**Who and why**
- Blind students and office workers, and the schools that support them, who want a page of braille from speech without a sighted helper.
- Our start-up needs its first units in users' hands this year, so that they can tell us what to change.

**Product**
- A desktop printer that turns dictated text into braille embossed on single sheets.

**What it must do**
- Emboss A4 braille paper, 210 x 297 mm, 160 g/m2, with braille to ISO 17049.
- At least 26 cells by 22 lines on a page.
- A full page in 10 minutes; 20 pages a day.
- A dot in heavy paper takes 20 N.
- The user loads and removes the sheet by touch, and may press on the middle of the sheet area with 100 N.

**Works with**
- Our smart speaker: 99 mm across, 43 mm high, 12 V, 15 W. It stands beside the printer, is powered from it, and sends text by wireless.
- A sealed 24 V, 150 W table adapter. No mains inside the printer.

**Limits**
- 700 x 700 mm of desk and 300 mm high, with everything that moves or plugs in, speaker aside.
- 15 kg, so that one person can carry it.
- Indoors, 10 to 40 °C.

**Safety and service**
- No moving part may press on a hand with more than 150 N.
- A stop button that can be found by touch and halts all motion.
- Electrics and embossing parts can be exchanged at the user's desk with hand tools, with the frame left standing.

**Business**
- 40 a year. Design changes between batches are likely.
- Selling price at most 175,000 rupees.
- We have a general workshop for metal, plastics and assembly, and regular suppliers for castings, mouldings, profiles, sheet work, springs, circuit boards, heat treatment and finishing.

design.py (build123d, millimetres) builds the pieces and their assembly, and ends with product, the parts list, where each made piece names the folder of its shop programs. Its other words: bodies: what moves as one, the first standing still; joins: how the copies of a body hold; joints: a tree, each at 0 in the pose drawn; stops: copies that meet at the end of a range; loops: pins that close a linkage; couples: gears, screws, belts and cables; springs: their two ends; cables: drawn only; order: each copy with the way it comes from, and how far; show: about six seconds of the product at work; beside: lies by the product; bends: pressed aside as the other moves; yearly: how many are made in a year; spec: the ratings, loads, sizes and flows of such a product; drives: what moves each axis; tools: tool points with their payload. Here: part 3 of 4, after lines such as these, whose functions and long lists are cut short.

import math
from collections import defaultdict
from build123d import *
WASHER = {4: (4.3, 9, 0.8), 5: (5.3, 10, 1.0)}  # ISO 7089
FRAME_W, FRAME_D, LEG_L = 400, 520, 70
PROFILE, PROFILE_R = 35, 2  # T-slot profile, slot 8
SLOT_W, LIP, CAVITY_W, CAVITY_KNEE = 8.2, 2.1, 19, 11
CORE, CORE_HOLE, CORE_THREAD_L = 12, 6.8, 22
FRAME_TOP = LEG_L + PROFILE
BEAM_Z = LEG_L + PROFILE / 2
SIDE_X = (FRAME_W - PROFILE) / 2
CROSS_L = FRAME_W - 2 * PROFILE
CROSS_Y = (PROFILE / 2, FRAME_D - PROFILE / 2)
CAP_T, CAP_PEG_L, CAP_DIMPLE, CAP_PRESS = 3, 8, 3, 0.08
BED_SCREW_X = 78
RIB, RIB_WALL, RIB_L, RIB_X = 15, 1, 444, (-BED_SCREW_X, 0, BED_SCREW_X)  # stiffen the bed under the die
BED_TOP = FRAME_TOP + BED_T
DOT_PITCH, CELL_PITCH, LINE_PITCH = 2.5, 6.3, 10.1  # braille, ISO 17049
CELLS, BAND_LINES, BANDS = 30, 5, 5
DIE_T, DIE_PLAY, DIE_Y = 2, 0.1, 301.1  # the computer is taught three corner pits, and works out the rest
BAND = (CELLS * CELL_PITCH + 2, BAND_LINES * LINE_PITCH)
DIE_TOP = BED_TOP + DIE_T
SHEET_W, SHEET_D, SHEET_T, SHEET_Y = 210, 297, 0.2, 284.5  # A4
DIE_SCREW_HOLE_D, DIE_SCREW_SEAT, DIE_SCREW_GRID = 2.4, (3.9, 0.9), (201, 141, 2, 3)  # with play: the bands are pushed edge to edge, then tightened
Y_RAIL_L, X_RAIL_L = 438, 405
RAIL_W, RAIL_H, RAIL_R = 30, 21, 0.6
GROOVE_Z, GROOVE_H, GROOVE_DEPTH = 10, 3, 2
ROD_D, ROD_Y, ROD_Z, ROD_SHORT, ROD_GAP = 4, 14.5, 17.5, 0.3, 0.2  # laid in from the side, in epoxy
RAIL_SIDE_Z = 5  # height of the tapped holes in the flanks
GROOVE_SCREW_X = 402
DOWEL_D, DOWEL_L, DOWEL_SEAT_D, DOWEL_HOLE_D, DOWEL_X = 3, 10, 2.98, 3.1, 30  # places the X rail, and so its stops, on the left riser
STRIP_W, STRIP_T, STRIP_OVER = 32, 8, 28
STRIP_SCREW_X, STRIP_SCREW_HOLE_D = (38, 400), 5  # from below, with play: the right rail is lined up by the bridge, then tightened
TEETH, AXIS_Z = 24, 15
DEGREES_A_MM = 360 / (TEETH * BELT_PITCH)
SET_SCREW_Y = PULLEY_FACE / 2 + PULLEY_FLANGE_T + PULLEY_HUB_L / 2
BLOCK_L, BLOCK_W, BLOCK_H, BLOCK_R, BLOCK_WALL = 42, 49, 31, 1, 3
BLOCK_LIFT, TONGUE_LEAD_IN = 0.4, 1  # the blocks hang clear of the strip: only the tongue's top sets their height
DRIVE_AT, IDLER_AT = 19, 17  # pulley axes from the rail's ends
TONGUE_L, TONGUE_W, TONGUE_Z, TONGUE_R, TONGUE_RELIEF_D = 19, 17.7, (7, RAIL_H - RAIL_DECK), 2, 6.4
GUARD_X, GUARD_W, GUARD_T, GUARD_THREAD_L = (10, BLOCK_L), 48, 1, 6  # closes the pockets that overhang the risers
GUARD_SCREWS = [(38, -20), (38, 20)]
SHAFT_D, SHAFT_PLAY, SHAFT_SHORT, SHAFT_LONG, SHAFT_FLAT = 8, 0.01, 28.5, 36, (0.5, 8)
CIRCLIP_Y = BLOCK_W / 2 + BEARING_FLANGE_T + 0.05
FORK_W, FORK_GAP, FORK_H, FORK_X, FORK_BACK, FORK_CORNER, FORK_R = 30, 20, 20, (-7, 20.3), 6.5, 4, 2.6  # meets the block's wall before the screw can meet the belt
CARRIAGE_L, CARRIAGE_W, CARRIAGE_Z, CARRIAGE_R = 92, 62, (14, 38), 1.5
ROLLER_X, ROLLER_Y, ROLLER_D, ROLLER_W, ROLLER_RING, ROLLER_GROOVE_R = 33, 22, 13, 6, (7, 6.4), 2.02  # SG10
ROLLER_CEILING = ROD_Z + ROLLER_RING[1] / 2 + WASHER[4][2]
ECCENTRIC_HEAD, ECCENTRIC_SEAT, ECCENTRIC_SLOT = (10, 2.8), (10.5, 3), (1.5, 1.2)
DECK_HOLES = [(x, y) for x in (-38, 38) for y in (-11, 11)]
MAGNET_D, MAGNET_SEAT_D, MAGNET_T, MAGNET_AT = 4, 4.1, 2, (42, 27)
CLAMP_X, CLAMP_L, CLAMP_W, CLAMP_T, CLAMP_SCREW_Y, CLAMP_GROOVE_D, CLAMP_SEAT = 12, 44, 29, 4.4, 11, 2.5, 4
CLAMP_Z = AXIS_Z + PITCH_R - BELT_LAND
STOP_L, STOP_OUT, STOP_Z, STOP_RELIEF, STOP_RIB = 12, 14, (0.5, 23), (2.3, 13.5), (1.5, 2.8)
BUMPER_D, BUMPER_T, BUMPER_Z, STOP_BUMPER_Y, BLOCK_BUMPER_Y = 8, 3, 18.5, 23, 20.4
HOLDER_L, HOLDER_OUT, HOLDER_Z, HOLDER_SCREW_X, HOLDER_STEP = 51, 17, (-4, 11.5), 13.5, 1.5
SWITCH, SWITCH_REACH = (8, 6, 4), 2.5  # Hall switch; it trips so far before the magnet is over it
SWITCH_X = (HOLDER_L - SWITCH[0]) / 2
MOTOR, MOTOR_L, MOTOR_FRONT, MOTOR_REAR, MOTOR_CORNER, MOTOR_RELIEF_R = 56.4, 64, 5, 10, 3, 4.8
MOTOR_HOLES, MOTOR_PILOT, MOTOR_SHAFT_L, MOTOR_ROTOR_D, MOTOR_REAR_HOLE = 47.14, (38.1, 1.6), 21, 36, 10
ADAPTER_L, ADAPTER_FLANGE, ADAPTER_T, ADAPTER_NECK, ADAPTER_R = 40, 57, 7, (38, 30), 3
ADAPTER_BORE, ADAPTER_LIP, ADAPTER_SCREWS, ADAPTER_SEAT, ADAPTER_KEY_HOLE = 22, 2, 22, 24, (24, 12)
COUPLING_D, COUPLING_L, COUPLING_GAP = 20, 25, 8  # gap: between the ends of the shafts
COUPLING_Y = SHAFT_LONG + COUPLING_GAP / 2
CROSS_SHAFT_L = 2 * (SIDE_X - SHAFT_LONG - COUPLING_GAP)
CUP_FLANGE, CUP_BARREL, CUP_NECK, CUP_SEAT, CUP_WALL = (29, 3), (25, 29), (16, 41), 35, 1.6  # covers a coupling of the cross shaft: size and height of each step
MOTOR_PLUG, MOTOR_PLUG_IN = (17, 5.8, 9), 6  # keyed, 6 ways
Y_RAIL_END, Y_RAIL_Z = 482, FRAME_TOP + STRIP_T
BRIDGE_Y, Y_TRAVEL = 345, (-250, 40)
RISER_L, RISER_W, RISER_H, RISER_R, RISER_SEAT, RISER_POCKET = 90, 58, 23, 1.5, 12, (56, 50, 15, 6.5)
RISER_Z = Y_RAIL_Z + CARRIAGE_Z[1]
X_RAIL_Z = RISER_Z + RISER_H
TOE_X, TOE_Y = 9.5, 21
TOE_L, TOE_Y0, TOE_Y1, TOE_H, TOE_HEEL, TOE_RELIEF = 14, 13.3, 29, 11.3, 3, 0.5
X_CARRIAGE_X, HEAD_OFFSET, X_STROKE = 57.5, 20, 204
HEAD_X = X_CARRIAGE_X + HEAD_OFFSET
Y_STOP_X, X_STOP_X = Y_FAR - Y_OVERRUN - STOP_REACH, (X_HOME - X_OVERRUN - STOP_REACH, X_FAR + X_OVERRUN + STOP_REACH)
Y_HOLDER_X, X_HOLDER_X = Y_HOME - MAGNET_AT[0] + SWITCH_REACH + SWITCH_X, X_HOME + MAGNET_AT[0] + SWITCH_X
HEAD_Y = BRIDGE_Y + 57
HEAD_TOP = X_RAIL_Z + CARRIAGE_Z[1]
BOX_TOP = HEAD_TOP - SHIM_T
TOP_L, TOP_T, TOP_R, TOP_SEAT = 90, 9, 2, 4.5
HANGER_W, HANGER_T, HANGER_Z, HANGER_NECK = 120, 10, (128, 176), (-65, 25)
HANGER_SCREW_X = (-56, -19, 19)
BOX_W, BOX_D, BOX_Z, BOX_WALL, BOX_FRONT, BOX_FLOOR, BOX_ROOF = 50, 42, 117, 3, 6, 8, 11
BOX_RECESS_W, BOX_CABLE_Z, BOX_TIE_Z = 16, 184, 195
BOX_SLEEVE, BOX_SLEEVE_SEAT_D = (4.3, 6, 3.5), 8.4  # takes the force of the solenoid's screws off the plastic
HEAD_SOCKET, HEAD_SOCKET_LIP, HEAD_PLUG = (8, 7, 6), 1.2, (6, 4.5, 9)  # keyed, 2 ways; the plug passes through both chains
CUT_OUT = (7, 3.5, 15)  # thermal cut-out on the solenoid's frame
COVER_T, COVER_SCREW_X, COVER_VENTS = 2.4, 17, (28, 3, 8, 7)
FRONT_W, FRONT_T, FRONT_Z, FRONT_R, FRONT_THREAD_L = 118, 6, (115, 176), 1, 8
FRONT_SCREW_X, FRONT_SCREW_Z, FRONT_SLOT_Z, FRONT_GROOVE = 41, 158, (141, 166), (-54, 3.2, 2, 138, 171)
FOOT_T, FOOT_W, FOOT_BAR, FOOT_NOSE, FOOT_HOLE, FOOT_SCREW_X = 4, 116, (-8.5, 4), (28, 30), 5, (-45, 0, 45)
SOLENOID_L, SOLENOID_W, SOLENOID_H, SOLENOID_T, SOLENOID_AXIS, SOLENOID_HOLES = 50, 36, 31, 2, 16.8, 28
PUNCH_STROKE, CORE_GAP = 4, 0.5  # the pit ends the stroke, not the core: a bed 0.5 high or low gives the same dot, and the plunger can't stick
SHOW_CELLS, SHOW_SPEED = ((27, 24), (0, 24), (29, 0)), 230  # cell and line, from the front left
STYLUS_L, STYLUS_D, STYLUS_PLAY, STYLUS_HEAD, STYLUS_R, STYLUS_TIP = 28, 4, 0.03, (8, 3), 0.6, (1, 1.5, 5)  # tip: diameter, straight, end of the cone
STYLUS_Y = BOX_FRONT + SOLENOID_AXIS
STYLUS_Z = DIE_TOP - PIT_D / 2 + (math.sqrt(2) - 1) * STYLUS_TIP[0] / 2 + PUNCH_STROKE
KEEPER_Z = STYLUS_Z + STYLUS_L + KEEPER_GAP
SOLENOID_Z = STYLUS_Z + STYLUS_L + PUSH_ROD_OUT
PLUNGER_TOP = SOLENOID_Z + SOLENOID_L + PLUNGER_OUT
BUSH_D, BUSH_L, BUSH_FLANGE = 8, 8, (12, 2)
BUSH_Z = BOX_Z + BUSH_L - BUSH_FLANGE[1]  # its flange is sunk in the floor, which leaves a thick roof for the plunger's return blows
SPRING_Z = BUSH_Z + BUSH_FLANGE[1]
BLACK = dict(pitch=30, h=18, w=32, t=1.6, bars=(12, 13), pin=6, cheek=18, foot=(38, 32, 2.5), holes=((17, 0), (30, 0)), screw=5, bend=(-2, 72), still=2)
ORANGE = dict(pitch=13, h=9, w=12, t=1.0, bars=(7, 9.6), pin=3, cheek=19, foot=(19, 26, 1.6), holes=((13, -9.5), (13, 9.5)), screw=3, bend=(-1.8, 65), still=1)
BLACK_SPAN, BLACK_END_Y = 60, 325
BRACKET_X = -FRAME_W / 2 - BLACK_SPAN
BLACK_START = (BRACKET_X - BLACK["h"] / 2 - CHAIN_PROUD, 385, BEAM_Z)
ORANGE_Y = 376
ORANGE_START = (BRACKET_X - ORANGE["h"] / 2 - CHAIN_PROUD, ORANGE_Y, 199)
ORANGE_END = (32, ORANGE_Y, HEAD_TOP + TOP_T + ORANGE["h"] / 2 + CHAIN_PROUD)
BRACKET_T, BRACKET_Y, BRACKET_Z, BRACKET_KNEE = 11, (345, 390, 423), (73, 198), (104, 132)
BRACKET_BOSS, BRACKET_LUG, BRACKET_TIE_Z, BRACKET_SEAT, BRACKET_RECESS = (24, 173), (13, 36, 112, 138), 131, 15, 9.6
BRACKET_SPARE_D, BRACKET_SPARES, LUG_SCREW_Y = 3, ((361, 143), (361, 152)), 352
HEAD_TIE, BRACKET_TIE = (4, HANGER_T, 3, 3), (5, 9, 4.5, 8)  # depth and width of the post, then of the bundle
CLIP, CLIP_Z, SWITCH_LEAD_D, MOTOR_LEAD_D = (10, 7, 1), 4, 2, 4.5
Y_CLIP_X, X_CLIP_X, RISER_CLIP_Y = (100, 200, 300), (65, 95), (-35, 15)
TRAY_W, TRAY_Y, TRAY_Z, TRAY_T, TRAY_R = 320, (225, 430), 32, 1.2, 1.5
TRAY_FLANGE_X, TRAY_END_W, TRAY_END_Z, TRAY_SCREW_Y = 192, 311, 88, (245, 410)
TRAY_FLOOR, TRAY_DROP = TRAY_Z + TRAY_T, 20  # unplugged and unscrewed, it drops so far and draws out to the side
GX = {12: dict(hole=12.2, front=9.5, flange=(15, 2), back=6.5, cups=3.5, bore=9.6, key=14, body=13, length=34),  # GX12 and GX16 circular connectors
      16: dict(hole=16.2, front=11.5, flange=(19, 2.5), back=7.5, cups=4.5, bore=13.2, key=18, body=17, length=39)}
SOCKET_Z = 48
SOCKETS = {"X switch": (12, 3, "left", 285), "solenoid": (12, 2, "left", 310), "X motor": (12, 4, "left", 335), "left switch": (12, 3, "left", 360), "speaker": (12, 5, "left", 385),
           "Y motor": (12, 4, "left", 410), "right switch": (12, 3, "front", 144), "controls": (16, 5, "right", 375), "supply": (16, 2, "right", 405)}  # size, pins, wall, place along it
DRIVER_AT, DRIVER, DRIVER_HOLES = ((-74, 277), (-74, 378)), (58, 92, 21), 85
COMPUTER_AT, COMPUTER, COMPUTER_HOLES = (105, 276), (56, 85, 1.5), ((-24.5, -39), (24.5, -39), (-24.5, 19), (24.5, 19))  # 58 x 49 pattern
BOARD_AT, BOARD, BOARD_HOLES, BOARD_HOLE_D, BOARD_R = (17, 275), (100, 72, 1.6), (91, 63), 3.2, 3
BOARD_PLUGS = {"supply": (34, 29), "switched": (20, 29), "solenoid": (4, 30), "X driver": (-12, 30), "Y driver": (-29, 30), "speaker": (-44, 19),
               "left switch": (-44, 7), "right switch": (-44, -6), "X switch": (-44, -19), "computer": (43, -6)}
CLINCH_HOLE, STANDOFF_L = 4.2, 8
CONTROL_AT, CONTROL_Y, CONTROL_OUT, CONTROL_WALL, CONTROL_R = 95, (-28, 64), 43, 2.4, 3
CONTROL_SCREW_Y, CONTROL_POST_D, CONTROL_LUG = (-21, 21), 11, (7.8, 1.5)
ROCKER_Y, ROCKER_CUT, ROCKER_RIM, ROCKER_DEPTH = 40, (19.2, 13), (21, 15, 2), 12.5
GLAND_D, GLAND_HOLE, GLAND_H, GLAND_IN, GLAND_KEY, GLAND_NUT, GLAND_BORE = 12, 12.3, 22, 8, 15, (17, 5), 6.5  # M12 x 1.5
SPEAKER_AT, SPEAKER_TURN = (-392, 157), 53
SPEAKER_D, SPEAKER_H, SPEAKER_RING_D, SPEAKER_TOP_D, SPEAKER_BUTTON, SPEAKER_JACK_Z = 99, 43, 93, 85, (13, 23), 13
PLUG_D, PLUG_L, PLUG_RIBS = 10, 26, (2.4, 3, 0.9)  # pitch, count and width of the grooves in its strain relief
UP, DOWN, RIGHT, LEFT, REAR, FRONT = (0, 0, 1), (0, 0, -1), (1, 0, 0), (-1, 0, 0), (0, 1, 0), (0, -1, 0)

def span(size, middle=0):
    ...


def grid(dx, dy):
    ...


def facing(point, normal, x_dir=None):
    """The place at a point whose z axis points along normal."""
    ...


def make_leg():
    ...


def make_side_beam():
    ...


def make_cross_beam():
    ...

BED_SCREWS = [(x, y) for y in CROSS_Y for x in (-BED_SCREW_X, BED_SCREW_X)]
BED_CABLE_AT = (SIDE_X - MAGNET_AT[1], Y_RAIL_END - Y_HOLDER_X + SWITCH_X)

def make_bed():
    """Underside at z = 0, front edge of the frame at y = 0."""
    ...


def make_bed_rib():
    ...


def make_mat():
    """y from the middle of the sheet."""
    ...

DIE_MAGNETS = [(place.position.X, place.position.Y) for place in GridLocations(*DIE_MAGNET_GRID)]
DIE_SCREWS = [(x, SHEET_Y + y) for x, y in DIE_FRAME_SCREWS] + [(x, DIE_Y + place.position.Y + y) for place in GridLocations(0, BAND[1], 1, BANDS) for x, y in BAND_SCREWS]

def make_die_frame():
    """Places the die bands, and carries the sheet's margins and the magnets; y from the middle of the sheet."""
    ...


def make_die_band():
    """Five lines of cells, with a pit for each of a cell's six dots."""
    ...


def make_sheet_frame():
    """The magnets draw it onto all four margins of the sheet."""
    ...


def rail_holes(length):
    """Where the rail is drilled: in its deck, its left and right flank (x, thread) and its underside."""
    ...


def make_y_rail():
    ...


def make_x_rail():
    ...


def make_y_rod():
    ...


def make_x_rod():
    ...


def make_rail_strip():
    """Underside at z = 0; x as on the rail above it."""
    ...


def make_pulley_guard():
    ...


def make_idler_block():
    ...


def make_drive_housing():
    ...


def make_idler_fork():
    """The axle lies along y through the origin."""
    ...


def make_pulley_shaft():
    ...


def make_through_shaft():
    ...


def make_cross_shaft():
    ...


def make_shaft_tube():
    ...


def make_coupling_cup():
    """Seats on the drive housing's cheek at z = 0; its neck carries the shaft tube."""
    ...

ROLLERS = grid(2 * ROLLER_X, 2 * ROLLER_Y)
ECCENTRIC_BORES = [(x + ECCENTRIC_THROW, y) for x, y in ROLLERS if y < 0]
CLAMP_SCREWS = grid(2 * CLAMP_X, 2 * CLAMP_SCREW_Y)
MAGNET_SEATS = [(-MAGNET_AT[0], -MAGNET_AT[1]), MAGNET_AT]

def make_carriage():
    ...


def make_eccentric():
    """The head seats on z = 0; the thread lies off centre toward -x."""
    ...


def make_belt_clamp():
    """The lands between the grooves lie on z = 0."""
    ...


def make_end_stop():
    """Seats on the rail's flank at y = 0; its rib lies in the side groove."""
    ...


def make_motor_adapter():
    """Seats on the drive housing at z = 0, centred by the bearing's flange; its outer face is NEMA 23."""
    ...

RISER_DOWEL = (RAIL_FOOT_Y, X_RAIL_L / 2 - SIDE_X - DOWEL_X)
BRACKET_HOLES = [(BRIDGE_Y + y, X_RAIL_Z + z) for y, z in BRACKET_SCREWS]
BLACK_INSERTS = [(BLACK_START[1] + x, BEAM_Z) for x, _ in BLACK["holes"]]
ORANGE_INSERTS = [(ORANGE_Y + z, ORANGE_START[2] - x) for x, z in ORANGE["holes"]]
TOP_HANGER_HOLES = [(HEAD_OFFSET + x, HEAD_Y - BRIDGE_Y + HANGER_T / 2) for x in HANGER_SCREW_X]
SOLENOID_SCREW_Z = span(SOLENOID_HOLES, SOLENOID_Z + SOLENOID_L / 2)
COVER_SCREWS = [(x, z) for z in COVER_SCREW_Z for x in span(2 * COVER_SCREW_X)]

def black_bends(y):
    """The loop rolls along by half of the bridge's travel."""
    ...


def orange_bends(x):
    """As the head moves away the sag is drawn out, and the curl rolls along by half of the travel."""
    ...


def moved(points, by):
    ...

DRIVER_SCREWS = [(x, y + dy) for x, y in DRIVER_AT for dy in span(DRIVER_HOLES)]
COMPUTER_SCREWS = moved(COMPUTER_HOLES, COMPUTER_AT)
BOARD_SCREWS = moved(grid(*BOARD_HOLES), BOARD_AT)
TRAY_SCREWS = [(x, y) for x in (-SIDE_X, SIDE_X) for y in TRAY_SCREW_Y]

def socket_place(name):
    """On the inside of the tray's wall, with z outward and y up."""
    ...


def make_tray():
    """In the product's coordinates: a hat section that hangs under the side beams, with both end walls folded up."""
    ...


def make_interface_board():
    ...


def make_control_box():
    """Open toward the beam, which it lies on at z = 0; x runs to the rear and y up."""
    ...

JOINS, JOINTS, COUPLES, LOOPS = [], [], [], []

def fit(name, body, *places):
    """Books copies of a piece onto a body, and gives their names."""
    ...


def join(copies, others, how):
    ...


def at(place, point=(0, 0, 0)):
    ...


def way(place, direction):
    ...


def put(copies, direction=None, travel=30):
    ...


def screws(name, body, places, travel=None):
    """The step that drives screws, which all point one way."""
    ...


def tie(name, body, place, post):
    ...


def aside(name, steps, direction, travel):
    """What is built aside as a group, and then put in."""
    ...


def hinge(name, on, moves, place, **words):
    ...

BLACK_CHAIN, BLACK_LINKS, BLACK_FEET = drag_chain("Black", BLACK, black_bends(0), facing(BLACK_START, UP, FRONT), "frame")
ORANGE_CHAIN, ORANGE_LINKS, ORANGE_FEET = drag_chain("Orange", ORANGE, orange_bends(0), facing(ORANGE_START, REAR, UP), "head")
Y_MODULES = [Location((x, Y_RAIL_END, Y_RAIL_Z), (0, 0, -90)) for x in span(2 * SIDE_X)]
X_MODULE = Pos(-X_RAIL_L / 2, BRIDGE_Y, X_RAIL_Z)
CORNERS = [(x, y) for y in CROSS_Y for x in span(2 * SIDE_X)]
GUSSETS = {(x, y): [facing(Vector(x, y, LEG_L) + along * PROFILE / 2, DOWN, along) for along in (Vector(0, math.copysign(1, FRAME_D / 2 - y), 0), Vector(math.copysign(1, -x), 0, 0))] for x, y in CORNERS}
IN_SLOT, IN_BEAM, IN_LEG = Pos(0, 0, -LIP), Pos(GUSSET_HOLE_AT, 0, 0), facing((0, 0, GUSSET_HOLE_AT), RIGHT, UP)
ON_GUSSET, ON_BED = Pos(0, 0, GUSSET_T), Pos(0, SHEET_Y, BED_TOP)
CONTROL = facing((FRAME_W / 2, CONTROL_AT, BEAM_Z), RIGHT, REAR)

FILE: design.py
def side_beam_steps(side):
    x = side * SIDE_X
    beam = fit("Side beam", "frame", facing((x, 0, BEAM_Z), REAR, RIGHT))
    nuts = fit("Hammer nut M6", "frame", *[GUSSETS[x, y][0] * IN_BEAM * IN_SLOT for y in CROSS_Y])
    nuts += fit("Hammer nut M5", "frame", *[facing((x, y, LEG_L), DOWN, REAR) * IN_SLOT for y in TRAY_SCREW_Y])
    outer = [foot * Pos(0, 0, -BLACK["foot"][2]) for foot in BLACK_FEET[1]] if side < 0 else [CONTROL * Pos(s, 0, 0) for s in CONTROL_SCREW_Y]
    nuts += fit("Hammer nut M5", "frame", *[place * IN_SLOT for place in outer])
    return beam, [put(beam), put(nuts, REAR, FRAME_D)]


def cross_beam_steps(y):
    beam = fit("Cross beam", "frame", facing((-CROSS_L / 2, y, BEAM_Z), RIGHT, REAR))
    nuts = fit("Hammer nut M6", "frame", *[GUSSETS[x, y][1] * IN_BEAM * IN_SLOT for x in span(2 * SIDE_X)])
    nuts += fit("Hammer nut M5", "frame", *[Pos(x, y, FRAME_TOP) * IN_SLOT for x in span(2 * BED_SCREW_X)])
    return [put(beam), put(nuts, RIGHT, CROSS_L)] + [screws("Button screw M8x20", "frame", [facing((side * (CROSS_L / 2 + LIP), y, BEAM_Z), (side, 0, 0))]) for side in (-1, 1)]


def leg_steps(corner):
    gussets = GUSSETS[corner]
    steps = [put(fit("Leg", "frame", Pos(*corner, 0))), put(fit("Hammer nut M6", "frame", *[g * IN_LEG * IN_SLOT for g in gussets]), UP, PROFILE)]
    for gusset in gussets:
        steps += [put(fit("Gusset", "frame", gusset), way(gusset, RIGHT), 10), screws("Button screw M6x10", "frame", [gusset * IN_LEG * ON_GUSSET])]
    return aside(f"leg {CORNERS.index(corner) + 1}", steps, DOWN, 10) + [screws("Button screw M6x10", "frame", [g * IN_BEAM * ON_GUSSET for g in gussets])]


def frame_steps():
    (left, steps), (right, right_steps) = side_beam_steps(-1), side_beam_steps(1)
    steps += aside("front beam", cross_beam_steps(CROSS_Y[0]), FRONT, PROFILE) + aside("rear beam", cross_beam_steps(CROSS_Y[1]), REAR, PROFILE)
    steps += aside("right beam", right_steps, REAR, FRAME_D)
    for y, out in ((0, FRONT), (FRAME_D, REAR)):
        steps.append(put(join(fit("End cap", "frame", *[facing((x, y, BEAM_Z), out, UP) for x in span(2 * SIDE_X)]), left + right, "press"), out, CAP_PEG_L + 2))
    return steps + [step for corner in CORNERS for step in leg_steps(corner)]


def tray_steps():
    """The tray is filled and wired on the bench: every lead from outside ends in a keyed plug on its walls."""
    tray = fit("Tray", "frame", Pos())
    standoffs = fit("Standoff M2.5x8", "frame", *[Pos(*p, TRAY_Z) for p in COMPUTER_SCREWS]) + fit("Standoff M3x8", "frame", *[Pos(*p, TRAY_Z) for p in BOARD_SCREWS])
    clinched = standoffs + fit("Clinch nut M3", "frame", *[facing((*p, TRAY_Z), DOWN) for p in DRIVER_SCREWS])
    steps, plugs = [put(tray), put(join(clinched, tray, "press"), DOWN, 12)], []
    for name, (size, pins, *_) in SOCKETS.items():
        place = socket_place(name)
        steps += [put(fit(f"Socket GX{size}, {pins} pins", "frame", place), way(place, DOWN), 14), put(fit(f"Socket nut GX{size}", "frame", place), way(place, UP), 12)]
        plugs.append(put(fit(f"Plug GX{size}, {pins} pins", "frame", place), way(place, UP), 12))
    steps += [put(fit("Stepper driver", "frame", *[Pos(*p, TRAY_FLOOR) for p in DRIVER_AT]), UP, 70), screws("Cap screw M3x6", "frame", [Pos(*p, TRAY_FLOOR + 2.5) for p in DRIVER_SCREWS])]
    steps += [put(fit("Computer", "frame", Pos(*COMPUTER_AT, BOARD_Z)), UP, 70), screws("Pan screw M2.5x6", "frame", [Pos(*p, BOARD_Z + COMPUTER[2]) for p in COMPUTER_SCREWS])]
    steps += [put(fit("Interface board", "frame", Pos(*BOARD_AT, BOARD_Z)), UP, 70), screws("Cap screw M3x6", "frame", [Pos(*p, BOARD_Z + BOARD[2]) for p in BOARD_SCREWS])]
    return [{"group": "electrics", "steps": steps}, {"put": ["@electrics"], "path": [[0, 0, -TRAY_DROP], [FRAME_W, 0, 0]]},
            screws("Button screw M5x8", "frame", [facing((*p, LEG_L - TRAY_T), DOWN) for p in TRAY_SCREWS])] + plugs


def control_steps():
    box = fit("Control box", "frame", CONTROL)
    steps = [put(box), put(fit("Cable gland", "frame", GLAND), REAR, 10), put(fit("Gland nut", "frame", GLAND), FRONT, 8)]
    for name, side, travel in (("Stop button", RIGHT, 12), ("Stop button nut", LEFT, 10), ("Stop button contacts", LEFT, 5)):
        steps.append(put(fit(name, "frame", STOP_BUTTON), side, travel))
    steps.append(put(join(fit("Power switch", "frame", POWER_SWITCH), box, "snap"), RIGHT, 22))
    seats = [CONTROL * Pos(s, 0, CONTROL_OUT) for s in CONTROL_SCREW_Y]
    return aside("controls", steps, RIGHT, 10) + [put(fit("Washer M5", "frame", *seats), RIGHT, 5), screws("Cap screw M5x50", "frame", [seat * Pos(0, 0, WASHER[5][2]) for seat in seats])]


def bed_steps():
    bed = fit("Bed", "frame", Pos(0, 0, FRAME_TOP))
    ribs = fit("Bed rib", "frame", *[facing((x, FRAME_D / 2, FRAME_TOP - RIB / 2), REAR, RIGHT) for x in RIB_X])
    steps = [put(bed), put(join(ribs, bed, "glue"), DOWN, 5), put(join(fit("Bed grommet", "frame", Pos(*BED_CABLE_AT, BED_TOP)), bed, "snap"), UP, 6)]
    die = fit("Die frame", "frame", ON_BED)
    steps += aside("die frame", [put(die), put(join(fit("Magnet", "frame", *[ON_BED * Pos(*p, 0) for p in DIE_MAGNETS]), die, "glue"), UP, 5)], UP, 5)
    steps += [put(fit("Die band", "frame", Pos(0, DIE_Y, BED_TOP) * place), UP, 5) for place in GridLocations(0, BAND[1], 1, BANDS)]
    steps += [put(fit("Die screw", "frame", *[Pos(*p, DIE_TOP - DIE_SCREW_SEAT[1]) for p in DIE_SCREWS]), UP, 5)]
    return [*aside("bed", steps, UP, 20), put(fit("Washer M5", "frame", *[Pos(*p, BED_TOP) for p in BED_SCREWS]), UP, 5),
            screws("Cap screw M5x10", "frame", [Pos(*p, BED_TOP + WASHER[5][2]) for p in BED_SCREWS])]

# ---------------------------------------------------------------- belt modules
class Module:
    """One belt axis: its frame, the body that it is fixed to, the body that it carries, and the place of its carriage."""

    def __init__(self, name, place, body, carried, carriage_x):
        self.name, self.place, self.body, self.carried = name, place, body, carried
        self.axis = name[-1]
        self.length = X_RAIL_L if self.axis == "X" else Y_RAIL_L
        self.carriage_at = place * Pos(carriage_x, 0, 0)
        self.shaft, self.shaft_at = f"{self.axis} shaft", place * facing((-DRIVE_AT, 0, AXIS_Z), REAR, DOWN)
        self.forward, self.back = way(place, RIGHT), way(place, LEFT)

    def flank(self, x, side):
        return self.place * Location((x, side * RAIL_W / 2, 0), (0, 0, 90 - 90 * side))

    def rail_steps(self):
        self.rail = rail = fit(f"{self.axis} rail", self.body, self.place)
        self.rods = fit(f"{self.axis} guide rod", self.body, *[self.place * facing((ROD_SHORT, y, ROD_Z), RIGHT) for y in span(2 * ROD_Y)])
        return [put(rail)] + [put(join([rod], rail, "glue"), way(self.place, out), 5) for rod, out in zip(self.rods, (FRONT, REAR))]

    def bench_steps(self, shaft):
        """The whole module is built on the bench, where the pockets of its end blocks lie open for the belt."""
        steps = self.rail_steps() + self.carriage_steps() + self.idler_steps()
        return steps + aside(f"{self.name} drive end", self.drive_steps(shaft), self.back, TONGUE_L + 2) + self.belt_steps()

    def strip_steps(self):
        self.strip = fit("Rail strip", self.body, self.place * Pos(0, 0, -STRIP_T))
        return [put(self.strip, DOWN, 5), screws("Countersunk screw M3x12", self.body, [self.place * facing((*p, -STRIP_T), DOWN) for p in rail_holes(self.length)[3]]),
                screws("Button screw M3x6", self.body, [self.place * facing((GROOVE_SCREW_X, -RAIL_W / 2, GROOVE_Z), FRONT)])]

    def cup_steps(self, side):
        """The coupling for the cross shaft, and the cup over it; its slot faces the rear."""
        self.cross_coupling, place = self.coupling(side), self.place * facing((-DRIVE_AT, side * BLOCK_W / 2, AXIS_Z), (0, side, 0), (0, 0, -side))
        return [put(self.cross_coupling, way(place, UP), COUPLING_L), put(fit("Coupling cup", self.body, place), way(place, UP), CUP_SEAT),
                screws("Button screw M3x8", self.body, [place * Pos(*p, CUP_FLANGE[1]) for p in grid(ADAPTER_SCREWS, ADAPTER_SCREWS)], CUP_NECK[1] + 10)]

    def beam_screws(self):
        return screws("Cap screw M4x30", self.body, [self.place * facing((x, 0, BEAM_Z - CORE / 2 - Y_RAIL_Z), DOWN) for x in STRIP_SCREW_X], PROFILE + 10)

    def carriage_steps(self):
        place, body, rollers = self.carriage_at, self.carried, []
        turned = place * Rot(0, 0, 180 * (self.name == "left Y"))  # both Y carriages have their eccentrics toward the bed
        self.carriage = fit("Carriage", body, turned)
        magnet = fit("Magnet", body, place * Pos(*MAGNET_SEATS[self.axis == "X"], CARRIAGE_Z[0]))
        steps = [put(self.carriage), put(join(magnet, self.carriage, "glue"), DOWN, 5)]
        steps += [put(fit("Eccentric", body, *[turned * Pos(*p, CARRIAGE_Z[1] - ECCENTRIC_SEAT[1]) for p in ECCENTRIC_BORES]), UP, 20)]
        steps += [put(fit("Washer M4", body, *[place * Pos(*p, ROLLER_CEILING - WASHER[4][2]) for p in ROLLERS]), DOWN, 10)]
        for number, (x, y) in enumerate(ROLLERS, 1):
            name, axle = f"{self.name} roller {number}", place * Pos(x, y, ROD_Z)
            roller = fit("Roller", name, axle)
            rollers += roller + fit("Roller inner ring", body, axle)
            hinge(name, body, name, axle)
            COUPLES.append({"follows": name, "drive": self.axis, "between": [roller[0], self.rods[y > 0]], "friction": True})
        steps += [put(rollers[k:k + 2], DOWN, 10) for k in range(0, len(rollers), 2)]
        steps += [screws("Button screw M4x16, nylon patch", body, [place * facing((*p, ROD_Z - ROLLER_RING[1] / 2), DOWN) for p in ROLLERS])]
        return aside(f"{self.name} carriage", steps, self.forward, self.length)

    def idler_steps(self):
        block_at, name = self.place * Pos(self.length, 0, 0), f"{self.name} idler"
        fork_at = block_at * Pos(IDLER_AT, 0, AXIS_Z)
        axle_at = fork_at * facing((0, 0, 0), REAR, RIGHT)
        self.idler_block, fork, self.idler = fit("Idler block", self.body, block_at), fit("Idler fork", self.body, fork_at), fit("Idler", name, axle_at)
        hinge(name, self.body, name, axle_at)
        axle = join(fit("Idler axle", self.body, axle_at * Pos(0, 0, -FORK_W / 2)), fork, "press")
        steps = [put(fork), put(self.idler + fit("Idler bearing", self.body, axle_at), UP), put(axle, way(axle_at, UP), FORK_W + 2)]
        steps = [put(self.idler_block)] + aside(f"{self.name} fork", steps, DOWN, BLOCK_H)
        steps += [screws("Countersunk screw M4x10, nylon patch", self.body, [block_at * facing((BLOCK_L, 0, AXIS_Z), RIGHT)])]
        return aside(f"{self.name} idler end", steps, self.forward, TONGUE_L + 2)

    def drive_steps(self, shaft):
        place, sides = self.shaft_at, (self.shaft_at, self.shaft_at * Rot(0, 180, 0))
        housing, self.pulley = fit("Drive housing", self.body, self.place * Rot(0, 0, 180)), fit("Pulley", self.shaft, place)
        steps = [put(housing)]
        for side in sides:
            seat = side * Pos(0, 0, BLOCK_W / 2)
            steps.append(put(join(fit("Bearing outer ring", self.body, seat), housing, "press") + fit("Bearing inner ring", self.shaft, seat), way(side, UP), 8))
        self.spindle = fit(shaft, self.shaft, place)
        steps += [put(self.pulley, DOWN, BLOCK_H), put(self.spindle, way(place, DOWN), 2 * SHAFT_LONG)]
        steps += [put(join(fit("Circlip", self.shaft, side * Pos(0, 0, CIRCLIP_Y + 0.05)), self.spindle, "snap"), way(side, UP), SHAFT_LONG - CIRCLIP_Y + 2) for side in sides]
        return steps + [screws("Set screw M4x4, nylon patch", self.shaft, [place * facing((SHAFT_D / 2 - SHAFT_FLAT[0] + 4, 0, SET_SCREW_Y), RIGHT)])]

    def coupling(self, side):
        return join(fit("Coupling", self.shaft, self.shaft_at * Pos(0, 0, side * COUPLING_Y)), self.spindle, "clamp")

    def belt_steps(self):
        place, body = self.carriage_at, self.carried
        belt = fit(f"{self.axis} belt", self.body, self.place * Location((-DRIVE_AT, 0, AXIS_Z), (90, 0, 0)))
        clamp = fit("Belt clamp", body, place * Pos(0, 0, CLAMP_Z))
        COUPLES.append({"follows": self.shaft, "drive": self.axis, "ratio": DEGREES_A_MM * (1 if self.axis == "X" else -1), "between": self.pulley + clamp, "belt": belt[0]})
        COUPLES.append({"follows": f"{self.name} idler", "drive": self.shaft, "between": self.idler + self.pulley, "belt": belt[0]})
        return [screws("Button screw M4x10, nylon patch", self.body, [self.place * Pos(x, 0, RAIL_H) for x in rail_holes(self.length)[0]]),
                {"put": belt, "in_place": "threaded"}, put(clamp, way(place, REAR), CARRIAGE_W),
                screws("Cap screw M3x12, nylon patch", body, [place * Pos(*p, CARRIAGE_Z[1] - CLAMP_SEAT) for p in CLAMP_SCREWS])]

    def motor_steps(self):
        adapter_at = self.place * facing((-DRIVE_AT, -BLOCK_W / 2, AXIS_Z), FRONT, RIGHT)
        self.motor_at, out = adapter_at * Location((0, 0, ADAPTER_L), (0, 180, 90 if self.axis == "Y" else 0)), way(adapter_at, UP)
        steps = [put(fit("Motor adapter", self.body, adapter_at), out), screws("Cap screw M3x30", self.body, [adapter_at * Pos(*p, ADAPTER_SEAT) for p in grid(ADAPTER_SCREWS, ADAPTER_SCREWS)], 50)]
        coupling = self.coupling(-1)
        case = [copy for name in ("Motor stator", "Motor front cap", "Motor rear cap") for copy in fit(name, self.body, self.motor_at)]
        self.plug_at = self.motor_at * facing((0, -MOTOR / 2, MOTOR_REAR / 2 - MOTOR_L), FRONT, RIGHT)
        plug = join(fit("Motor plug", self.body, self.plug_at), case[2:], "press")  # plugged in, and held by its friction lock
        rotor = fit("Motor rotor", self.shaft, self.motor_at)
        join(coupling, rotor, "clamp")
        self.motor = [case[0], rotor[0]]
        hinge(self.shaft, self.body, self.shaft, self.shaft_at)
        return steps + [put(coupling, out, ADAPTER_L), put(case + rotor, out, MOTOR_SHAFT_L + 2),
                        screws("Cap screw M5x12", self.body, [self.motor_at * facing((*p, -MOTOR_FRONT), DOWN) for p in grid(MOTOR_HOLES, MOTOR_HOLES)], MOTOR_L + 10),
                        put(plug, way(self.plug_at, UP), MOTOR_PLUG[2])]

    def bumper(self, holder, x, y, toward):
        copy = join(fit("Bumper", self.body, self.place * facing((x, y, BUMPER_Z), (-toward, 0, 0))), holder, "glue")
        return put(copy, way(self.place, (toward, 0, 0)), 5)

    def stop_steps(self, x, side, toward):
        place = self.flank(x, side)
        stop = fit("End stop", self.body, place)
        return [put(stop, way(place, REAR), 10), screws("Cap screw M4x20", self.body, [place * facing((0, STOP_OUT, RAIL_SIDE_Z), REAR)]),
                self.bumper(stop, x + toward * STOP_L / 2, side * STOP_BUMPER_Y, toward)]

    def switch_steps(self, x, side):
        place = self.flank(x, side)
        self.switch_at = place * Pos(-side * SWITCH_X, MAGNET_AT[1] - RAIL_W / 2, HOLDER_Z[1])
        holder = fit("Switch holder", self.body, place)
        steps = [put(holder), put(join(fit("Home switch", self.body, self.switch_at), holder, "glue"), UP, 8)]
        return aside(f"{self.name} switch", steps, way(place, REAR), 5) + [
            screws("Cap screw M3x22", self.body, [place * facing((s, HOLDER_OUT, RAIL_SIDE_Z), REAR) for s in span(2 * HOLDER_SCREW_X)])]


LEFT_Y, RIGHT_Y = (Module(name, place, "frame", "bridge", Y_RAIL_END - BRIDGE_Y) for name, place in zip(("left Y", "right Y"), Y_MODULES))
X_AXIS = Module("X", X_MODULE, "bridge", "head", X_RAIL_L / 2 + X_CARRIAGE_X)


def y_axis_steps():
    left = LEFT_Y.bench_steps("Through shaft") + LEFT_Y.strip_steps() + LEFT_Y.cup_steps(1)
    right = RIGHT_Y.bench_steps("Pulley shaft") + RIGHT_Y.strip_steps() + RIGHT_Y.cup_steps(-1)
    middle = LEFT_Y.shaft_at * Pos(0, 0, SIDE_X)
    cross = fit("Cross shaft", LEFT_Y.shaft, middle * Pos(0, 0, -CROSS_SHAFT_L / 2))
    join(LEFT_Y.cross_coupling + RIGHT_Y.cross_coupling, cross, "clamp")
    steps = aside("left Y module", left, UP, 10) + [LEFT_Y.beam_screws(), put(cross, RIGHT, CUP_SEAT), put(fit("Shaft tube", "frame", middle), RIGHT, CROSS_SHAFT_L)]
    steps += aside("right Y module", right, RIGHT, CUP_SEAT) + [RIGHT_Y.beam_screws()] + LEFT_Y.motor_steps()
    for module, side in ((LEFT_Y, -1), (RIGHT_Y, 1)):
        steps += module.stop_steps(Y_STOP_X, side, 1) + [module.bumper(module.idler_block, Y_RAIL_L, side * BLOCK_BUMPER_Y, -1)] + module.switch_steps(Y_HOLDER_X, -1)
    return steps + [put(join(fit("Mat", "frame", ON_BED), ["Bed-1"], "glue"), UP, 60)]


def bridge_steps():
    risers = [Location((side * SIDE_X, BRIDGE_Y, RISER_Z), (0, 0, -90 * side)) for side in (-1, 1)]
    steps = [put(fit("Riser", "bridge", *risers), UP), screws("Cap screw M4x20", "bridge", [riser * Pos(*p, RISER_SEAT) for riser in risers for p in DECK_HOLES], 35)]
    steps.append(put(join(fit("Dowel", "bridge", risers[0] * Pos(*RISER_DOWEL, RISER_H - DOWEL_L / 2)), ["Riser-1"], "press"), UP, DOWEL_L))
    module = X_AXIS.bench_steps("Pulley shaft") + X_AXIS.stop_steps(X_STOP_X[0], 1, 1) + X_AXIS.stop_steps(X_STOP_X[1], 1, -1) + X_AXIS.switch_steps(X_HOLDER_X, 1)
    steps += aside("X module", module, UP, 10)
    for turn, out in ((0, REAR), (180, FRONT)):
        toes = [Location((x, BRIDGE_Y, X_RAIL_Z), (0, 0, turn)) for x in span(2 * (SIDE_X + TOE_X))]
        steps += [put(fit("Toe clamp", "bridge", *toes), out, 5), screws("Cap screw M4x20", "bridge", [toe * Pos(0, TOE_Y, TOE_H) for toe in toes])]
    guards = [X_MODULE * Location((x, 0, BLOCK_LIFT - GUARD_T), (0, 0, turn)) for x, turn in ((0, 180), (X_RAIL_L, 0))]
    steps += [put(fit("Pulley guard", "bridge", *guards), DOWN, 5), screws("Button screw M3x6", "bridge", [guard * facing((*p, 0), DOWN) for guard in guards for p in GUARD_SCREWS])]
    inserts = fit("Insert M5", "bridge", *[facing((BRACKET_X, *p), LEFT) for p in BLACK_INSERTS]) + fit("Insert M3", "bridge", *[facing((BRACKET_X, *p), LEFT) for p in ORANGE_INSERTS])
    bracket = fit("Chain bracket", "bridge", Pos(BRACKET_X, 0, 0))
    seats = [facing((-X_RAIL_L / 2 - BLOCK_L, *p), LEFT) for p in BRACKET_HOLES]
    lug = Pos(BRACKET_X - BRACKET_LUG[0] / 2, LUG_SCREW_Y, BRACKET_LUG[3])
    lug_insert, sleeves = fit("Insert M3", "bridge", lug), fit("Sleeve", "bridge", *seats)
    join(inserts + lug_insert + sleeves, bracket, "press")  # knurled, and melted in hot
    fittings = [put(bracket), put(inserts, LEFT, 10), put(sleeves, RIGHT, 20), put(lug_insert, UP, 10), screws("Cap screw M3x6", "bridge", [lug])]
    steps += X_AXIS.motor_steps() + aside("bracket", fittings, LEFT, 10)
    steps += [put(fit("Washer M4", "bridge", *[seat * Pos(0, 0, BRACKET_SEAT) for seat in seats]), LEFT, 10)]
    return steps + [screws("Cap screw M4x22", "bridge", [seat * Pos(0, 0, BRACKET_SEAT + WASHER[4][2]) for seat in seats])]


# ---------------------------------------------------------------- head
HEAD, TOP_PLATE = Pos(HEAD_X, HEAD_Y, 0), Pos(X_CARRIAGE_X, BRIDGE_Y, HEAD_TOP)
PUNCH = HEAD * Pos(0, STYLUS_Y, 0)
CUT_OUT_AT = HEAD * Pos((CUT_OUT[0] - SOLENOID_W) / 2 + 1, BOX_FRONT + SOLENOID_T + CUT_OUT[1] / 2, SOLENOID_Z + SOLENOID_L / 2)
HEAD_SOCKET_AT = HEAD * facing((-BOX_W / 2, BOX_D - HEAD_SOCKET[0] / 2, BOX_CABLE_Z), LEFT, FRONT)


def head_steps():
    box, steps = fit("Head box", "head", HEAD), []
    for name, places in (("Insert M4", [facing((x, 0, FRONT_SCREW_Z), FRONT) for x in span(2 * FRONT_SCREW_X)]), ("Insert M4", [Pos(x, HANGER_T / 2, BOX_TOP) for x in HANGER_SCREW_X]),
                         ("Insert M3", [facing((x, BOX_D, z), REAR) for x, z in COVER_SCREWS])):
        steps.append(put(join(fit(name, "head", *[HEAD * p for p in places]), box, "press"), way(places[0], UP), 10))  # knurled, and melted in hot
    seats = [HEAD * facing((0, BOX_FRONT, z), FRONT) for z in SOLENOID_SCREW_Z]
    steps.append(put(join(fit("Solenoid sleeve", "head", *seats), box, "press"), FRONT, 10))
    steps = [put(box)] + steps + [put(join(fit("Bumper", "head", PUNCH * Pos(0, 0, PLUNGER_TOP + BUMPER_T)), box, "glue"), REAR)]
    # should the plastic let the bush go, the spring still holds it down on its flange
    for copy, lift in ((join(fit("Guide bush", "head", PUNCH * Pos(0, 0, BUSH_Z)), box, "press"), BUSH_L), (fit("Return spring", "head", PUNCH * Pos(0, 0, SPRING_Z)), 2),
                       (fit("Stylus", "punch", PUNCH * Pos(0, 0, STYLUS_Z)), STYLUS_L)):
        steps.append({"put": copy, "path": [[0, 0, lift], [0, BOX_D, 0]]})
    solenoid = [copy for name, body in (("Solenoid frame", "head"), ("Solenoid coil", "head"), ("Solenoid plunger", "punch")) for copy in fit(name, body, PUNCH * Pos(0, 0, SOLENOID_Z))]
    cut_out = join(fit("Thermal cut-out", "head", CUT_OUT_AT), solenoid[:1], "glue")
    steps += [put(fit("Keeper", "head", HEAD * Pos(0, 0, KEEPER_Z)), REAR, BOX_D)] + aside("solenoid", [put(solenoid), put(cut_out, LEFT, 10)], REAR, BOX_D)
    steps += [screws("Button screw M4x6", "head", [seat * Pos(0, 0, BOX_SLEEVE[2]) for seat in seats], 12)]  # set with thread-locking compound
    steps += [put(fit("Head socket", "head", HEAD_SOCKET_AT), REAR, 10)]
    steps += [put(fit("Head cover", "head", HEAD * facing((0, BOX_D, BOX_Z), REAR, LEFT)), REAR, 10), screws("Button screw M3x8", "head", [HEAD * facing((x, BOX_D + COVER_T, z), REAR) for x, z in COVER_SCREWS])]
    foot = HEAD * Pos(0, 0, FRONT_Z[0] - FOOT_T)
    steps += [put(fit("Front plate", "head", HEAD * facing((0, 0, FRONT_Z[0]), FRONT, RIGHT)), FRONT, 10)]
    washers = [HEAD * facing((x, -FRONT_T, FRONT_SCREW_Z), FRONT) for x in span(2 * FRONT_SCREW_X)]
    steps += [put(fit("Washer M4", "head", *washers), FRONT, 5), screws("Button screw M4x14, nylon patch", "head", [washer * Pos(0, 0, WASHER[4][2]) for washer in washers])]
    steps += [put(fit("Stripper foot", "head", foot), DOWN, 10), screws("Countersunk screw M3x10, nylon patch", "head", [foot * facing((x, -FRONT_T / 2, 0), DOWN) for x in FOOT_SCREW_X])]
    steps += [put(fit("Head shim", "head", HEAD * Pos(0, 0, BOX_TOP)), UP, 10)]
    steps += [put(fit("Top plate", "head", TOP_PLATE), UP, 10), screws("Cap screw M4x12, nylon patch", "head", [TOP_PLATE * Pos(*p, TOP_SEAT) for p in TOP_HANGER_HOLES], 20)]
    return aside("head", steps, UP, 120) + [screws("Cap screw M4x12, nylon patch", "head", [TOP_PLATE * Pos(*p, TOP_SEAT) for p in DECK_HOLES], 20)]


def last_steps():
    steps = [{"put": [copy], "in_place": "opened"} for copy in BLACK_CHAIN + ORANGE_CHAIN]  # each link's plates are sprung over the pins of the next
    steps += [screws("Button screw M5x8", "bridge", BLACK_FEET[0]), screws("Button screw M5x8", "frame", BLACK_FEET[1])]
    steps += [screws("Button screw M3x6", "bridge", ORANGE_FEET[0]), screws("Button screw M3x6", "head", ORANGE_FEET[1])]
    for name, body, places, seat in (("Switch lead clip", "frame", Y_CLIPS, LEFT_Y.strip), ("Switch lead clip", "bridge", X_CLIPS, X_AXIS.rail), ("Motor lead clip", "bridge", RISER_CLIPS, ["Riser-1"])):
        steps.append(put(join(fit(name, body, *places), seat, "glue"), way(places[0], UP), 5))
    steps += [tie("Bundle tie", "bridge", BUNDLE_TIED, ["Chain bracket-1"]), tie("Solenoid lead tie", "head", HEAD_TIED, ["Head box-1"])]
    steps += [put([copy for name in ("Speaker body", "Speaker light ring", "Speaker top") for copy in fit(name, "frame", SPEAKER)], UP, 10)]
    steps += [put(join(fit("Speaker plug", "frame", SPEAKER_JACK), ["Speaker body-1"], "press"), way(SPEAKER, RIGHT), 15)]  # plugged in, and held by the jack's spring
    steps += [put(join(fit("Head plug", "head", HEAD_SOCKET_AT), ["Head socket-1"], "press"), LEFT, 10)]  # plugged in, and held by its friction lock
    sheet = join(fit("Sheet", "frame", ON_BED * Pos(0, 0, DIE_T)), ["Die frame-1"], "rests")
    frame = join(fit("Sheet frame", "frame", ON_BED * Pos(0, 0, DIE_T + SHEET_T)), sheet, "rests")  # the die frame's eight magnets pull it down through the sheet, with some 20 N
    # in use the head parks behind the nest, and both drop straight in
    return steps + [{"put": copy, "path": [[0, 0, lift], [0, -80, 0], [0, 0, 10], [0, -SHEET_D, 0]]} for copy, lift in ((sheet, 1.2), (frame, 0.9))]


BOARD_Z = TRAY_Z + STANDOFF_L
Y_CLIPS = [LEFT_Y.place * facing((x, -STRIP_W / 2, -CLIP_Z), FRONT, RIGHT) for x in Y_CLIP_X]
X_CLIPS = [X_MODULE * facing((x, RAIL_W / 2, CLIP_Z), REAR, RIGHT) for x in X_CLIP_X]
BUNDLE_TIED = facing((BRACKET_X - BRACKET_LUG[0] + BRACKET_TIE[1] / 2, BRACKET_Y[0] + BRACKET_LUG[1], BRACKET_TIE_Z), UP, REAR)
RISER_CLIPS = [facing((-SIDE_X - RISER_W / 2, BRIDGE_Y + y, RISER_Z + CLIP_Z), LEFT, REAR) for y in RISER_CLIP_Y[::-1]]
HEAD_TIED = HEAD * facing((HANGER_NECK[0], HANGER_T / 2, BOX_TIE_Z), UP, LEFT)
STOP_BUTTON, GLAND = CONTROL * Pos(0, 0, CONTROL_OUT), CONTROL * facing((CONTROL_Y[1], 0, CONTROL_OUT / 2), RIGHT, UP)
POWER_SWITCH = CONTROL * facing((ROCKER_Y, 0, CONTROL_OUT), UP, FRONT)
SPEAKER = Location((*SPEAKER_AT, 0), (0, 0, SPEAKER_TURN))
SPEAKER_JACK = SPEAKER * facing((SPEAKER_D / 2 - 3, 0, SPEAKER_JACK_Z), RIGHT)
ORDER = frame_steps() + bed_steps() + y_axis_steps() + bridge_steps() + head_steps() + control_steps() + tray_steps() + last_steps()


def cable(d, colour, *points):
    """Points are on the frame unless a body is named with them."""
    points = [(p[0], Vector(p[1])) if isinstance(p[0], str) else ("frame", Vector(p)) for p in points]
    steps = [(b - a).normalized() for (_, a), (_, b) in zip(points, points[1:])]
    ways = [(a + b).normalized() for a, b in zip(steps[:1] + steps, steps + steps[-1:])]
    return {"d": d, "finish": f"{colour} plastic", "through": [[body, [round(v, 2) for v in point], [round(v, 3) for v in along]] for (body, point), along in zip(points, ways)]}


def on(body, *points):
    return [(body, point) for point in points]


def plug(name, along=0):
    """The two points at which a lead rises from its plug on the interface board."""
    x, y = moved([BOARD_PLUGS[name]], BOARD_AT)[0]
    return [(x + along, y, BOARD_Z + BOARD[2] + height) for height in (3, 20)]


def driver(number, along):
    """The two points at which a lead leaves a driver's plug."""
    x, y = DRIVER_AT[number][0] - DRIVER[0] / 2 - 9, DRIVER_AT[number][1] + along
    return [(x, y, TRAY_FLOOR + 11), (x - 11, y, TRAY_FLOOR + 19)]


def contact(x, y):
    """The two points at which a wire leaves a tab of the stop button."""
    return [at(STOP_BUTTON, (4.4 * x + off, 6.65 * y - off / 2, -reach)) for reach, off in ((33, 0), (38.5, 4))]


def rocker(x):
    """The two points at which a wire leaves a tab of the power switch."""
    return [at(POWER_SWITCH, (x, 0, -ROCKER_DEPTH - reach)) for reach in (6, 11)]


def to_gland(lane):
    """Under the control box's post and power switch to its gland."""
    return [at(CONTROL, point) for point in ((12, -9, 6 + 2 * lane), (24, -10.5, 6 + 2.5 * lane), (42, -9, 12 + 2 * lane), (51, -2, 19.5 + lane))] + [at(GLAND, (0, 0, -GLAND_IN))]


def cups(name, across=0, up=0):
    """The two points at which a lead leaves a socket's solder cups, inside the tray."""
    gx = GX[SOCKETS[name][0]]
    return [at(socket_place(name), (across, up, -gx["back"] - gx["cups"] - reach)) for reach in (0, 10)]


def tail(name):
    """The two points at which a lead leaves its plug, outside the tray."""
    return [at(socket_place(name), (0, 0, GX[SOCKETS[name][0]]["length"] + 1 + reach)) for reach in (0, 8)]


def motor_tail(module):
    return [at(module.plug_at, (0, 0, MOTOR_PLUG[2] - MOTOR_PLUG_IN + reach)) for reach in (6, 0)]


def black_chain_way(name, lane):
    """From a plug on the tray through one lane of the black chain, and up to the tie on the bracket."""
    z, x, d = 6 * (lane - 1), BLACK_START[0] + BLACK_SPAN - 1, (4.5, 3, 2)[lane]
    level, tied = BEAM_Z + z, at(BUNDLE_TIED, (d / 2, (2, -1.5, -3.5)[lane], 0))
    lead = tail(name) + [(-215, SOCKETS[name][3] + 16, (SOCKET_Z + level - 29) / 2), (-217, 380, level - 29), (x - 3, 395, level - 15), (x, 381, level - 1), (x, 358, level)]
    links = [(body, at(place, (BLACK["pitch"] / 2, 0, z))) for body, place in reversed(BLACK_LINKS)]
    radius = (114 - level) / 2
    loop = [(-270 + (tied[0] + 270) * k / 4, 402 + radius * math.sin(k * math.pi / 4), level + radius * (1 - math.cos(k * math.pi / 4))) for k in range(5)]
    return lead + links + on("bridge", (-270, 388, level), *loop, (tied[0], tied[1] + 5, 119), tied, (tied[0], tied[1] + 0.5, 139))


def clipped(places, d=SWITCH_LEAD_D):
    return [at(place, (0, 0, CLIP[2] + d / 2)) for place in places]


CABLES = [
    cable(2.2, "red", *cups("supply", -2), (128, 390, 50), *cups("controls", 2.5)[::-1]),
    cable(2.2, "red", *cups("controls", 0, 2.5), (112, 362, 66), (70, 325, 75), *plug("supply", -2)[::-1]),
    cable(2.2, "black", *cups("supply", 2), (110, 385, 66), (74, 330, 77), *plug("supply", 2)[::-1]),
    cable(2.2, "red", *cups("controls", -2.5, 1), (108, 356, 62), (56, 326, 74), *plug("switched", 2.5)[::-1]),
    cable(2.2, "red", *cups("controls", -1.5, -2), (104, 359, 59), (50, 328, 72), *plug("switched", -2.5)[::-1]),
    cable(2.2, "red", *cups("controls", 1.5, -2), (100, 374, 56), (20, 360, 74), (-50, 315, 78), (-92, 290, 77), (-120, 283, 68), *driver(0, 6)[::-1]),
    cable(2.2, "red", *driver(0, 6), (-125, 298, 66), (-125, 368, 68), *driver(1, 6)[::-1]),
    cable(2.2, "black", *cups("supply", 2), (100, 406, 54), (20, 400, 72), (-60, 394, 78), (-96, 391, 76), (-120, 389, 68), *driver(1, 11)[::-1]),
    cable(2.2, "black", *driver(0, 11), (-129, 303, 64), (-129, 373, 66), *driver(1, 11)[::-1]),
    cable(1, "grey", *plug("computer"), (71, 267, 70), (80.5, 266, 62), (80.5, 266, BOARD_Z + COMPUTER[2] + 8.5)),
    cable(3, "grey", *plug("X driver"), (-12, 296, 74), (-103, 254, 74), (-123, 251, 64), *driver(0, -26)[::-1]),
    cable(3, "grey", *plug("Y driver"), (-28, 314, 76), (-103, 346, 76), (-123, 352, 64), *driver(1, -26)[::-1]),
    cable(4.5, "black", driver(1, 28)[0], (-125, 407, 46), *cups("Y motor")[::-1]),
    cable(4.5, "black", driver(0, 28)[0], (-124, 311, 45), (-128, 326, 46), *cups("X motor")[::-1]),
    cable(3, "black", *plug("solenoid"), (8, 314, 74), (-30, 322, 80), (-112, 312, 74), (-130, 310, 58), *cups("solenoid")[::-1]),
    cable(2, "black", *plug("X switch"), (-42, 258, 72), (-112, 276, 72), (-131, 282, 58), *cups("X switch")[::-1]),
    cable(2, "black", *plug("left switch"), (-42, 290, 70), (-112, 352, 70), (-133, 359, 57), *cups("left switch")[::-1]),
    cable(2, "black", *plug("right switch"), (-14, 262, 76), (110, 262, 76), (140, 258, 60), *cups("right switch")[::-1]),
    cable(3, "black", *plug("speaker"), (-42, 306, 76), (-112, 376, 74), (-133, 382, 58), *cups("speaker")[::-1]),
    cable(6.4, "black", *tail("controls"), (226, 355, 50), (226, 300, 62), (222, 220, 84), *[at(GLAND, (0, 0, z)) for z in (GLAND_H + 8, GLAND_H, -GLAND_IN)]),
    cable(1.8, "red", *rocker(0), at(CONTROL, (47, 0, 18)), at(GLAND, (0, 0, -GLAND_IN))),
    cable(1.8, "red", *rocker(7), at(CONTROL, (47, -3, 19)), at(GLAND, (0, 0, -GLAND_IN))),
    cable(1.8, "red", *rocker(7), at(CONTROL, (28, -11, 17)), at(CONTROL, (15, -11, 9)), *contact(1, -1)[::-1]),
    cable(1.8, "red", *contact(-1, -1), *to_gland(0)),
    cable(1.8, "red", *contact(1, 1), *to_gland(1)),
    cable(1.8, "red", *contact(-1, 1), *to_gland(2)),
    cable(4.5, "black", *tail("Y motor"), (-214, 424, 49), (-216, 458, 56), (-225, 520, 84), (-255, 558, 116), (-290, 558, 127), *motor_tail(LEFT_Y)),
    cable(4.5, "black", *black_chain_way("X motor", 0),
          *on("bridge", (-268, 388, 149), (-258, 397, 156), (-238, 397, 156), (-218, 380, 155), *clipped(RISER_CLIPS, MOTOR_LEAD_D), (-217, 280, 151), (-221.5, 240, 138), *motor_tail(X_AXIS))),

    # a flat twin lead, 1.4 x 2.8, lies flat in both chains: thin enough for the orange one's radius of 12
    cable(1.4, "black", *black_chain_way("solenoid", 1), *on("bridge", (-266.5, 381, 154), (ORANGE_START[0], ORANGE_Y, 178)),
          *[(body, at(place, (ORANGE["pitch"] / 2, 0, 0))) for body, place in ORANGE_LINKS],
          *on("head", (14, ORANGE_Y, ORANGE_END[2]), (4, 383, 225), (6, 398, 218), (10.5, 406.5, 204), at(HEAD_TIED, (HEAD_TIE[2] / 2, 0, 0)), (11, 410, 187), (14, 420, 183), (22, 436, 183),
              *[at(HEAD_SOCKET_AT, (0, 0, HEAD_PLUG[2] + reach)) for reach in (8, 0)])),
    cable(1.4, "red", *on("head", at(HEAD_SOCKET_AT, (1, 0, -BOX_WALL - HEAD_SOCKET_LIP)), at(PUNCH, (-17, 4, BOX_CABLE_Z)), at(CUT_OUT_AT, (-2, 1, CUT_OUT[2] / 2 + 4)), at(CUT_OUT_AT, (-2, 0, CUT_OUT[2] / 2)))),
    cable(1.4, "red", *on("head", at(CUT_OUT_AT, (1, 0, CUT_OUT[2] / 2)), at(CUT_OUT_AT, (1, 1, CUT_OUT[2] / 2 + 5)), at(PUNCH, (-10.5, -8.5, BOX_CABLE_Z + 3)))),
    cable(1.4, "black", *on("head", at(HEAD_SOCKET_AT, (-1, 0, -BOX_WALL - HEAD_SOCKET_LIP)), at(PUNCH, (-15, 14, BOX_CABLE_Z)), at(PUNCH, (-9.6, 9.6, BOX_CABLE_Z)))),
    cable(2, "black", *black_chain_way("X switch", 2),
          *on("bridge", (-264, 385, 149), (-256, 394, 162), (-235, 388, 175), (-210, 382, 177), (-172, 382, 177), (-152, 364, 178), *clipped(X_CLIPS), (-95, 364, 175), (-88, 369, 165), at(X_AXIS.switch_at, (0, 0, -18)), at(X_AXIS.switch_at, (0, 0, -SWITCH[2])))),
    cable(2, "black", *tail("left switch"), (-207, 370, 51), (-206, 400, 60), (-205, 413, 78), (-205, 410, 98), (-201, 396, 108.5),
          *clipped(Y_CLIPS), (-201, 160, 108.5), (-206, 142, 106.5), at(LEFT_Y.switch_at, (0, 0, -15)), at(LEFT_Y.switch_at, (0, 0, -SWITCH[2]))),
    cable(2, "black", *tail("right switch"), (147, 160, 56), (154, 139, 80), (*BED_CABLE_AT, FRAME_TOP - 3), at(RIGHT_Y.switch_at, (0, 0, -SWITCH[2]))),
    cable(3.5, "black", *tail("speaker"), (-218, 398, 45), (-227, 440, 55), (-238, 483, 75), (-261, 490, 81), (-280, 490, 80),
          (-302, 488, 69), (-318, 484, 50), (-326, 478, 26), (-325, 455, 5), (-314, 408, 2), (-285, 340, 2), (-280, 286, 2), (-305, 254, 2), (-333, 234, 9), at(SPEAKER_JACK, (0, 0, PLUG_L))),
]


# ---------------------------------------------------------------- the show
def pose(x, y):
    """Both axes, and the links of both chains as they roll."""
    move = {"X": round(x, 2), "Y": round(y, 2)}
    for colour, size, bends, travel in (("black", BLACK, black_bends, y), ("orange", ORANGE, orange_bends, x)):
        move.update({f"{colour} link {k}": round(now - drawn, 3) for k, (now, drawn) in enumerate(zip(bends(travel), bends(0)), 1) if k > size["still"]})
    return move


def travel(start, end):
    count, seconds = math.ceil(math.dist(start, end) / 8), math.dist(start, end) / SHOW_SPEED
    return [{"move": pose(*[a + (b - a) * k / count for a, b in zip(start, end)]), "seconds": round(seconds / count, 3), "steady": True} for k in range(1, count + 1)]


def pit(column, line):
    """Both axes at the first dot of a cell, which is its rear right one."""
    return (column - (CELLS - 1) / 2) * CELL_PITCH + DOT_PITCH / 2 - HEAD_X, DIE_Y + (line - (BANDS * BAND_LINES - 1) / 2) * LINE_PITCH + DOT_PITCH - HEAD_Y - STYLUS_Y


def cell(x, y):
    """The letter h, mirrored: dots 1, 2 and 5. The sheet lies between ball and pit."""
    stroke = [{"move": {"punch": depth}, "seconds": 0.1} for depth in (round(PUNCH_STROKE - math.sqrt(2) * SHEET_T, 2), 0)]
    return stroke + [{"move": pose(x, y - DOT_PITCH), "seconds": 0.1}] + stroke + [{"move": pose(x - DOT_PITCH, y - DOT_PITCH), "seconds": 0.1}] + stroke


SHOW, here, PARKED = [], (0, 0), (0, Y_TRAVEL[1])
for place in [pit(*column_and_line) for column_and_line in SHOW_CELLS]:
    SHOW += travel(here, place) + cell(*place)
    here = (place[0] - DOT_PITCH, place[1] - DOT_PITCH)
SHOW += travel(here, PARKED) + travel(PARKED, (0, 0))

if __name__ == "__main__":
    side_beam = make_side_beam()
    cross_beam = make_cross_beam()
    leg = make_leg()
    bed = make_bed()
    bed_rib = make_bed_rib()
    mat = make_mat()
    die_frame = make_die_frame()
    die_band = make_die_band()
    sheet_frame = make_sheet_frame()
    tray = make_tray()
    control_box = make_control_box()
    interface_board = make_interface_board()
    rail_strip = make_rail_strip()
    y_rail = make_y_rail()
    x_rail = make_x_rail()
    y_guide_rod = make_y_rod()
    x_guide_rod = make_x_rod()
    carriage = make_carriage()
    eccentric = make_eccentric()
    belt_clamp = make_belt_clamp()
    idler_block = make_idler_block()
    idler_fork = make_idler_fork()
    drive_housing = make_drive_housing()
    pulley_guard = make_pulley_guard()
    pulley_shaft = make_pulley_shaft()
    through_shaft = make_through_shaft()
    cross_shaft = make_cross_shaft()
    shaft_tube = make_shaft_tube()
    coupling_cup = make_coupling_cup()
    motor_adapter = make_motor_adapter()
    end_stop = make_end_stop()
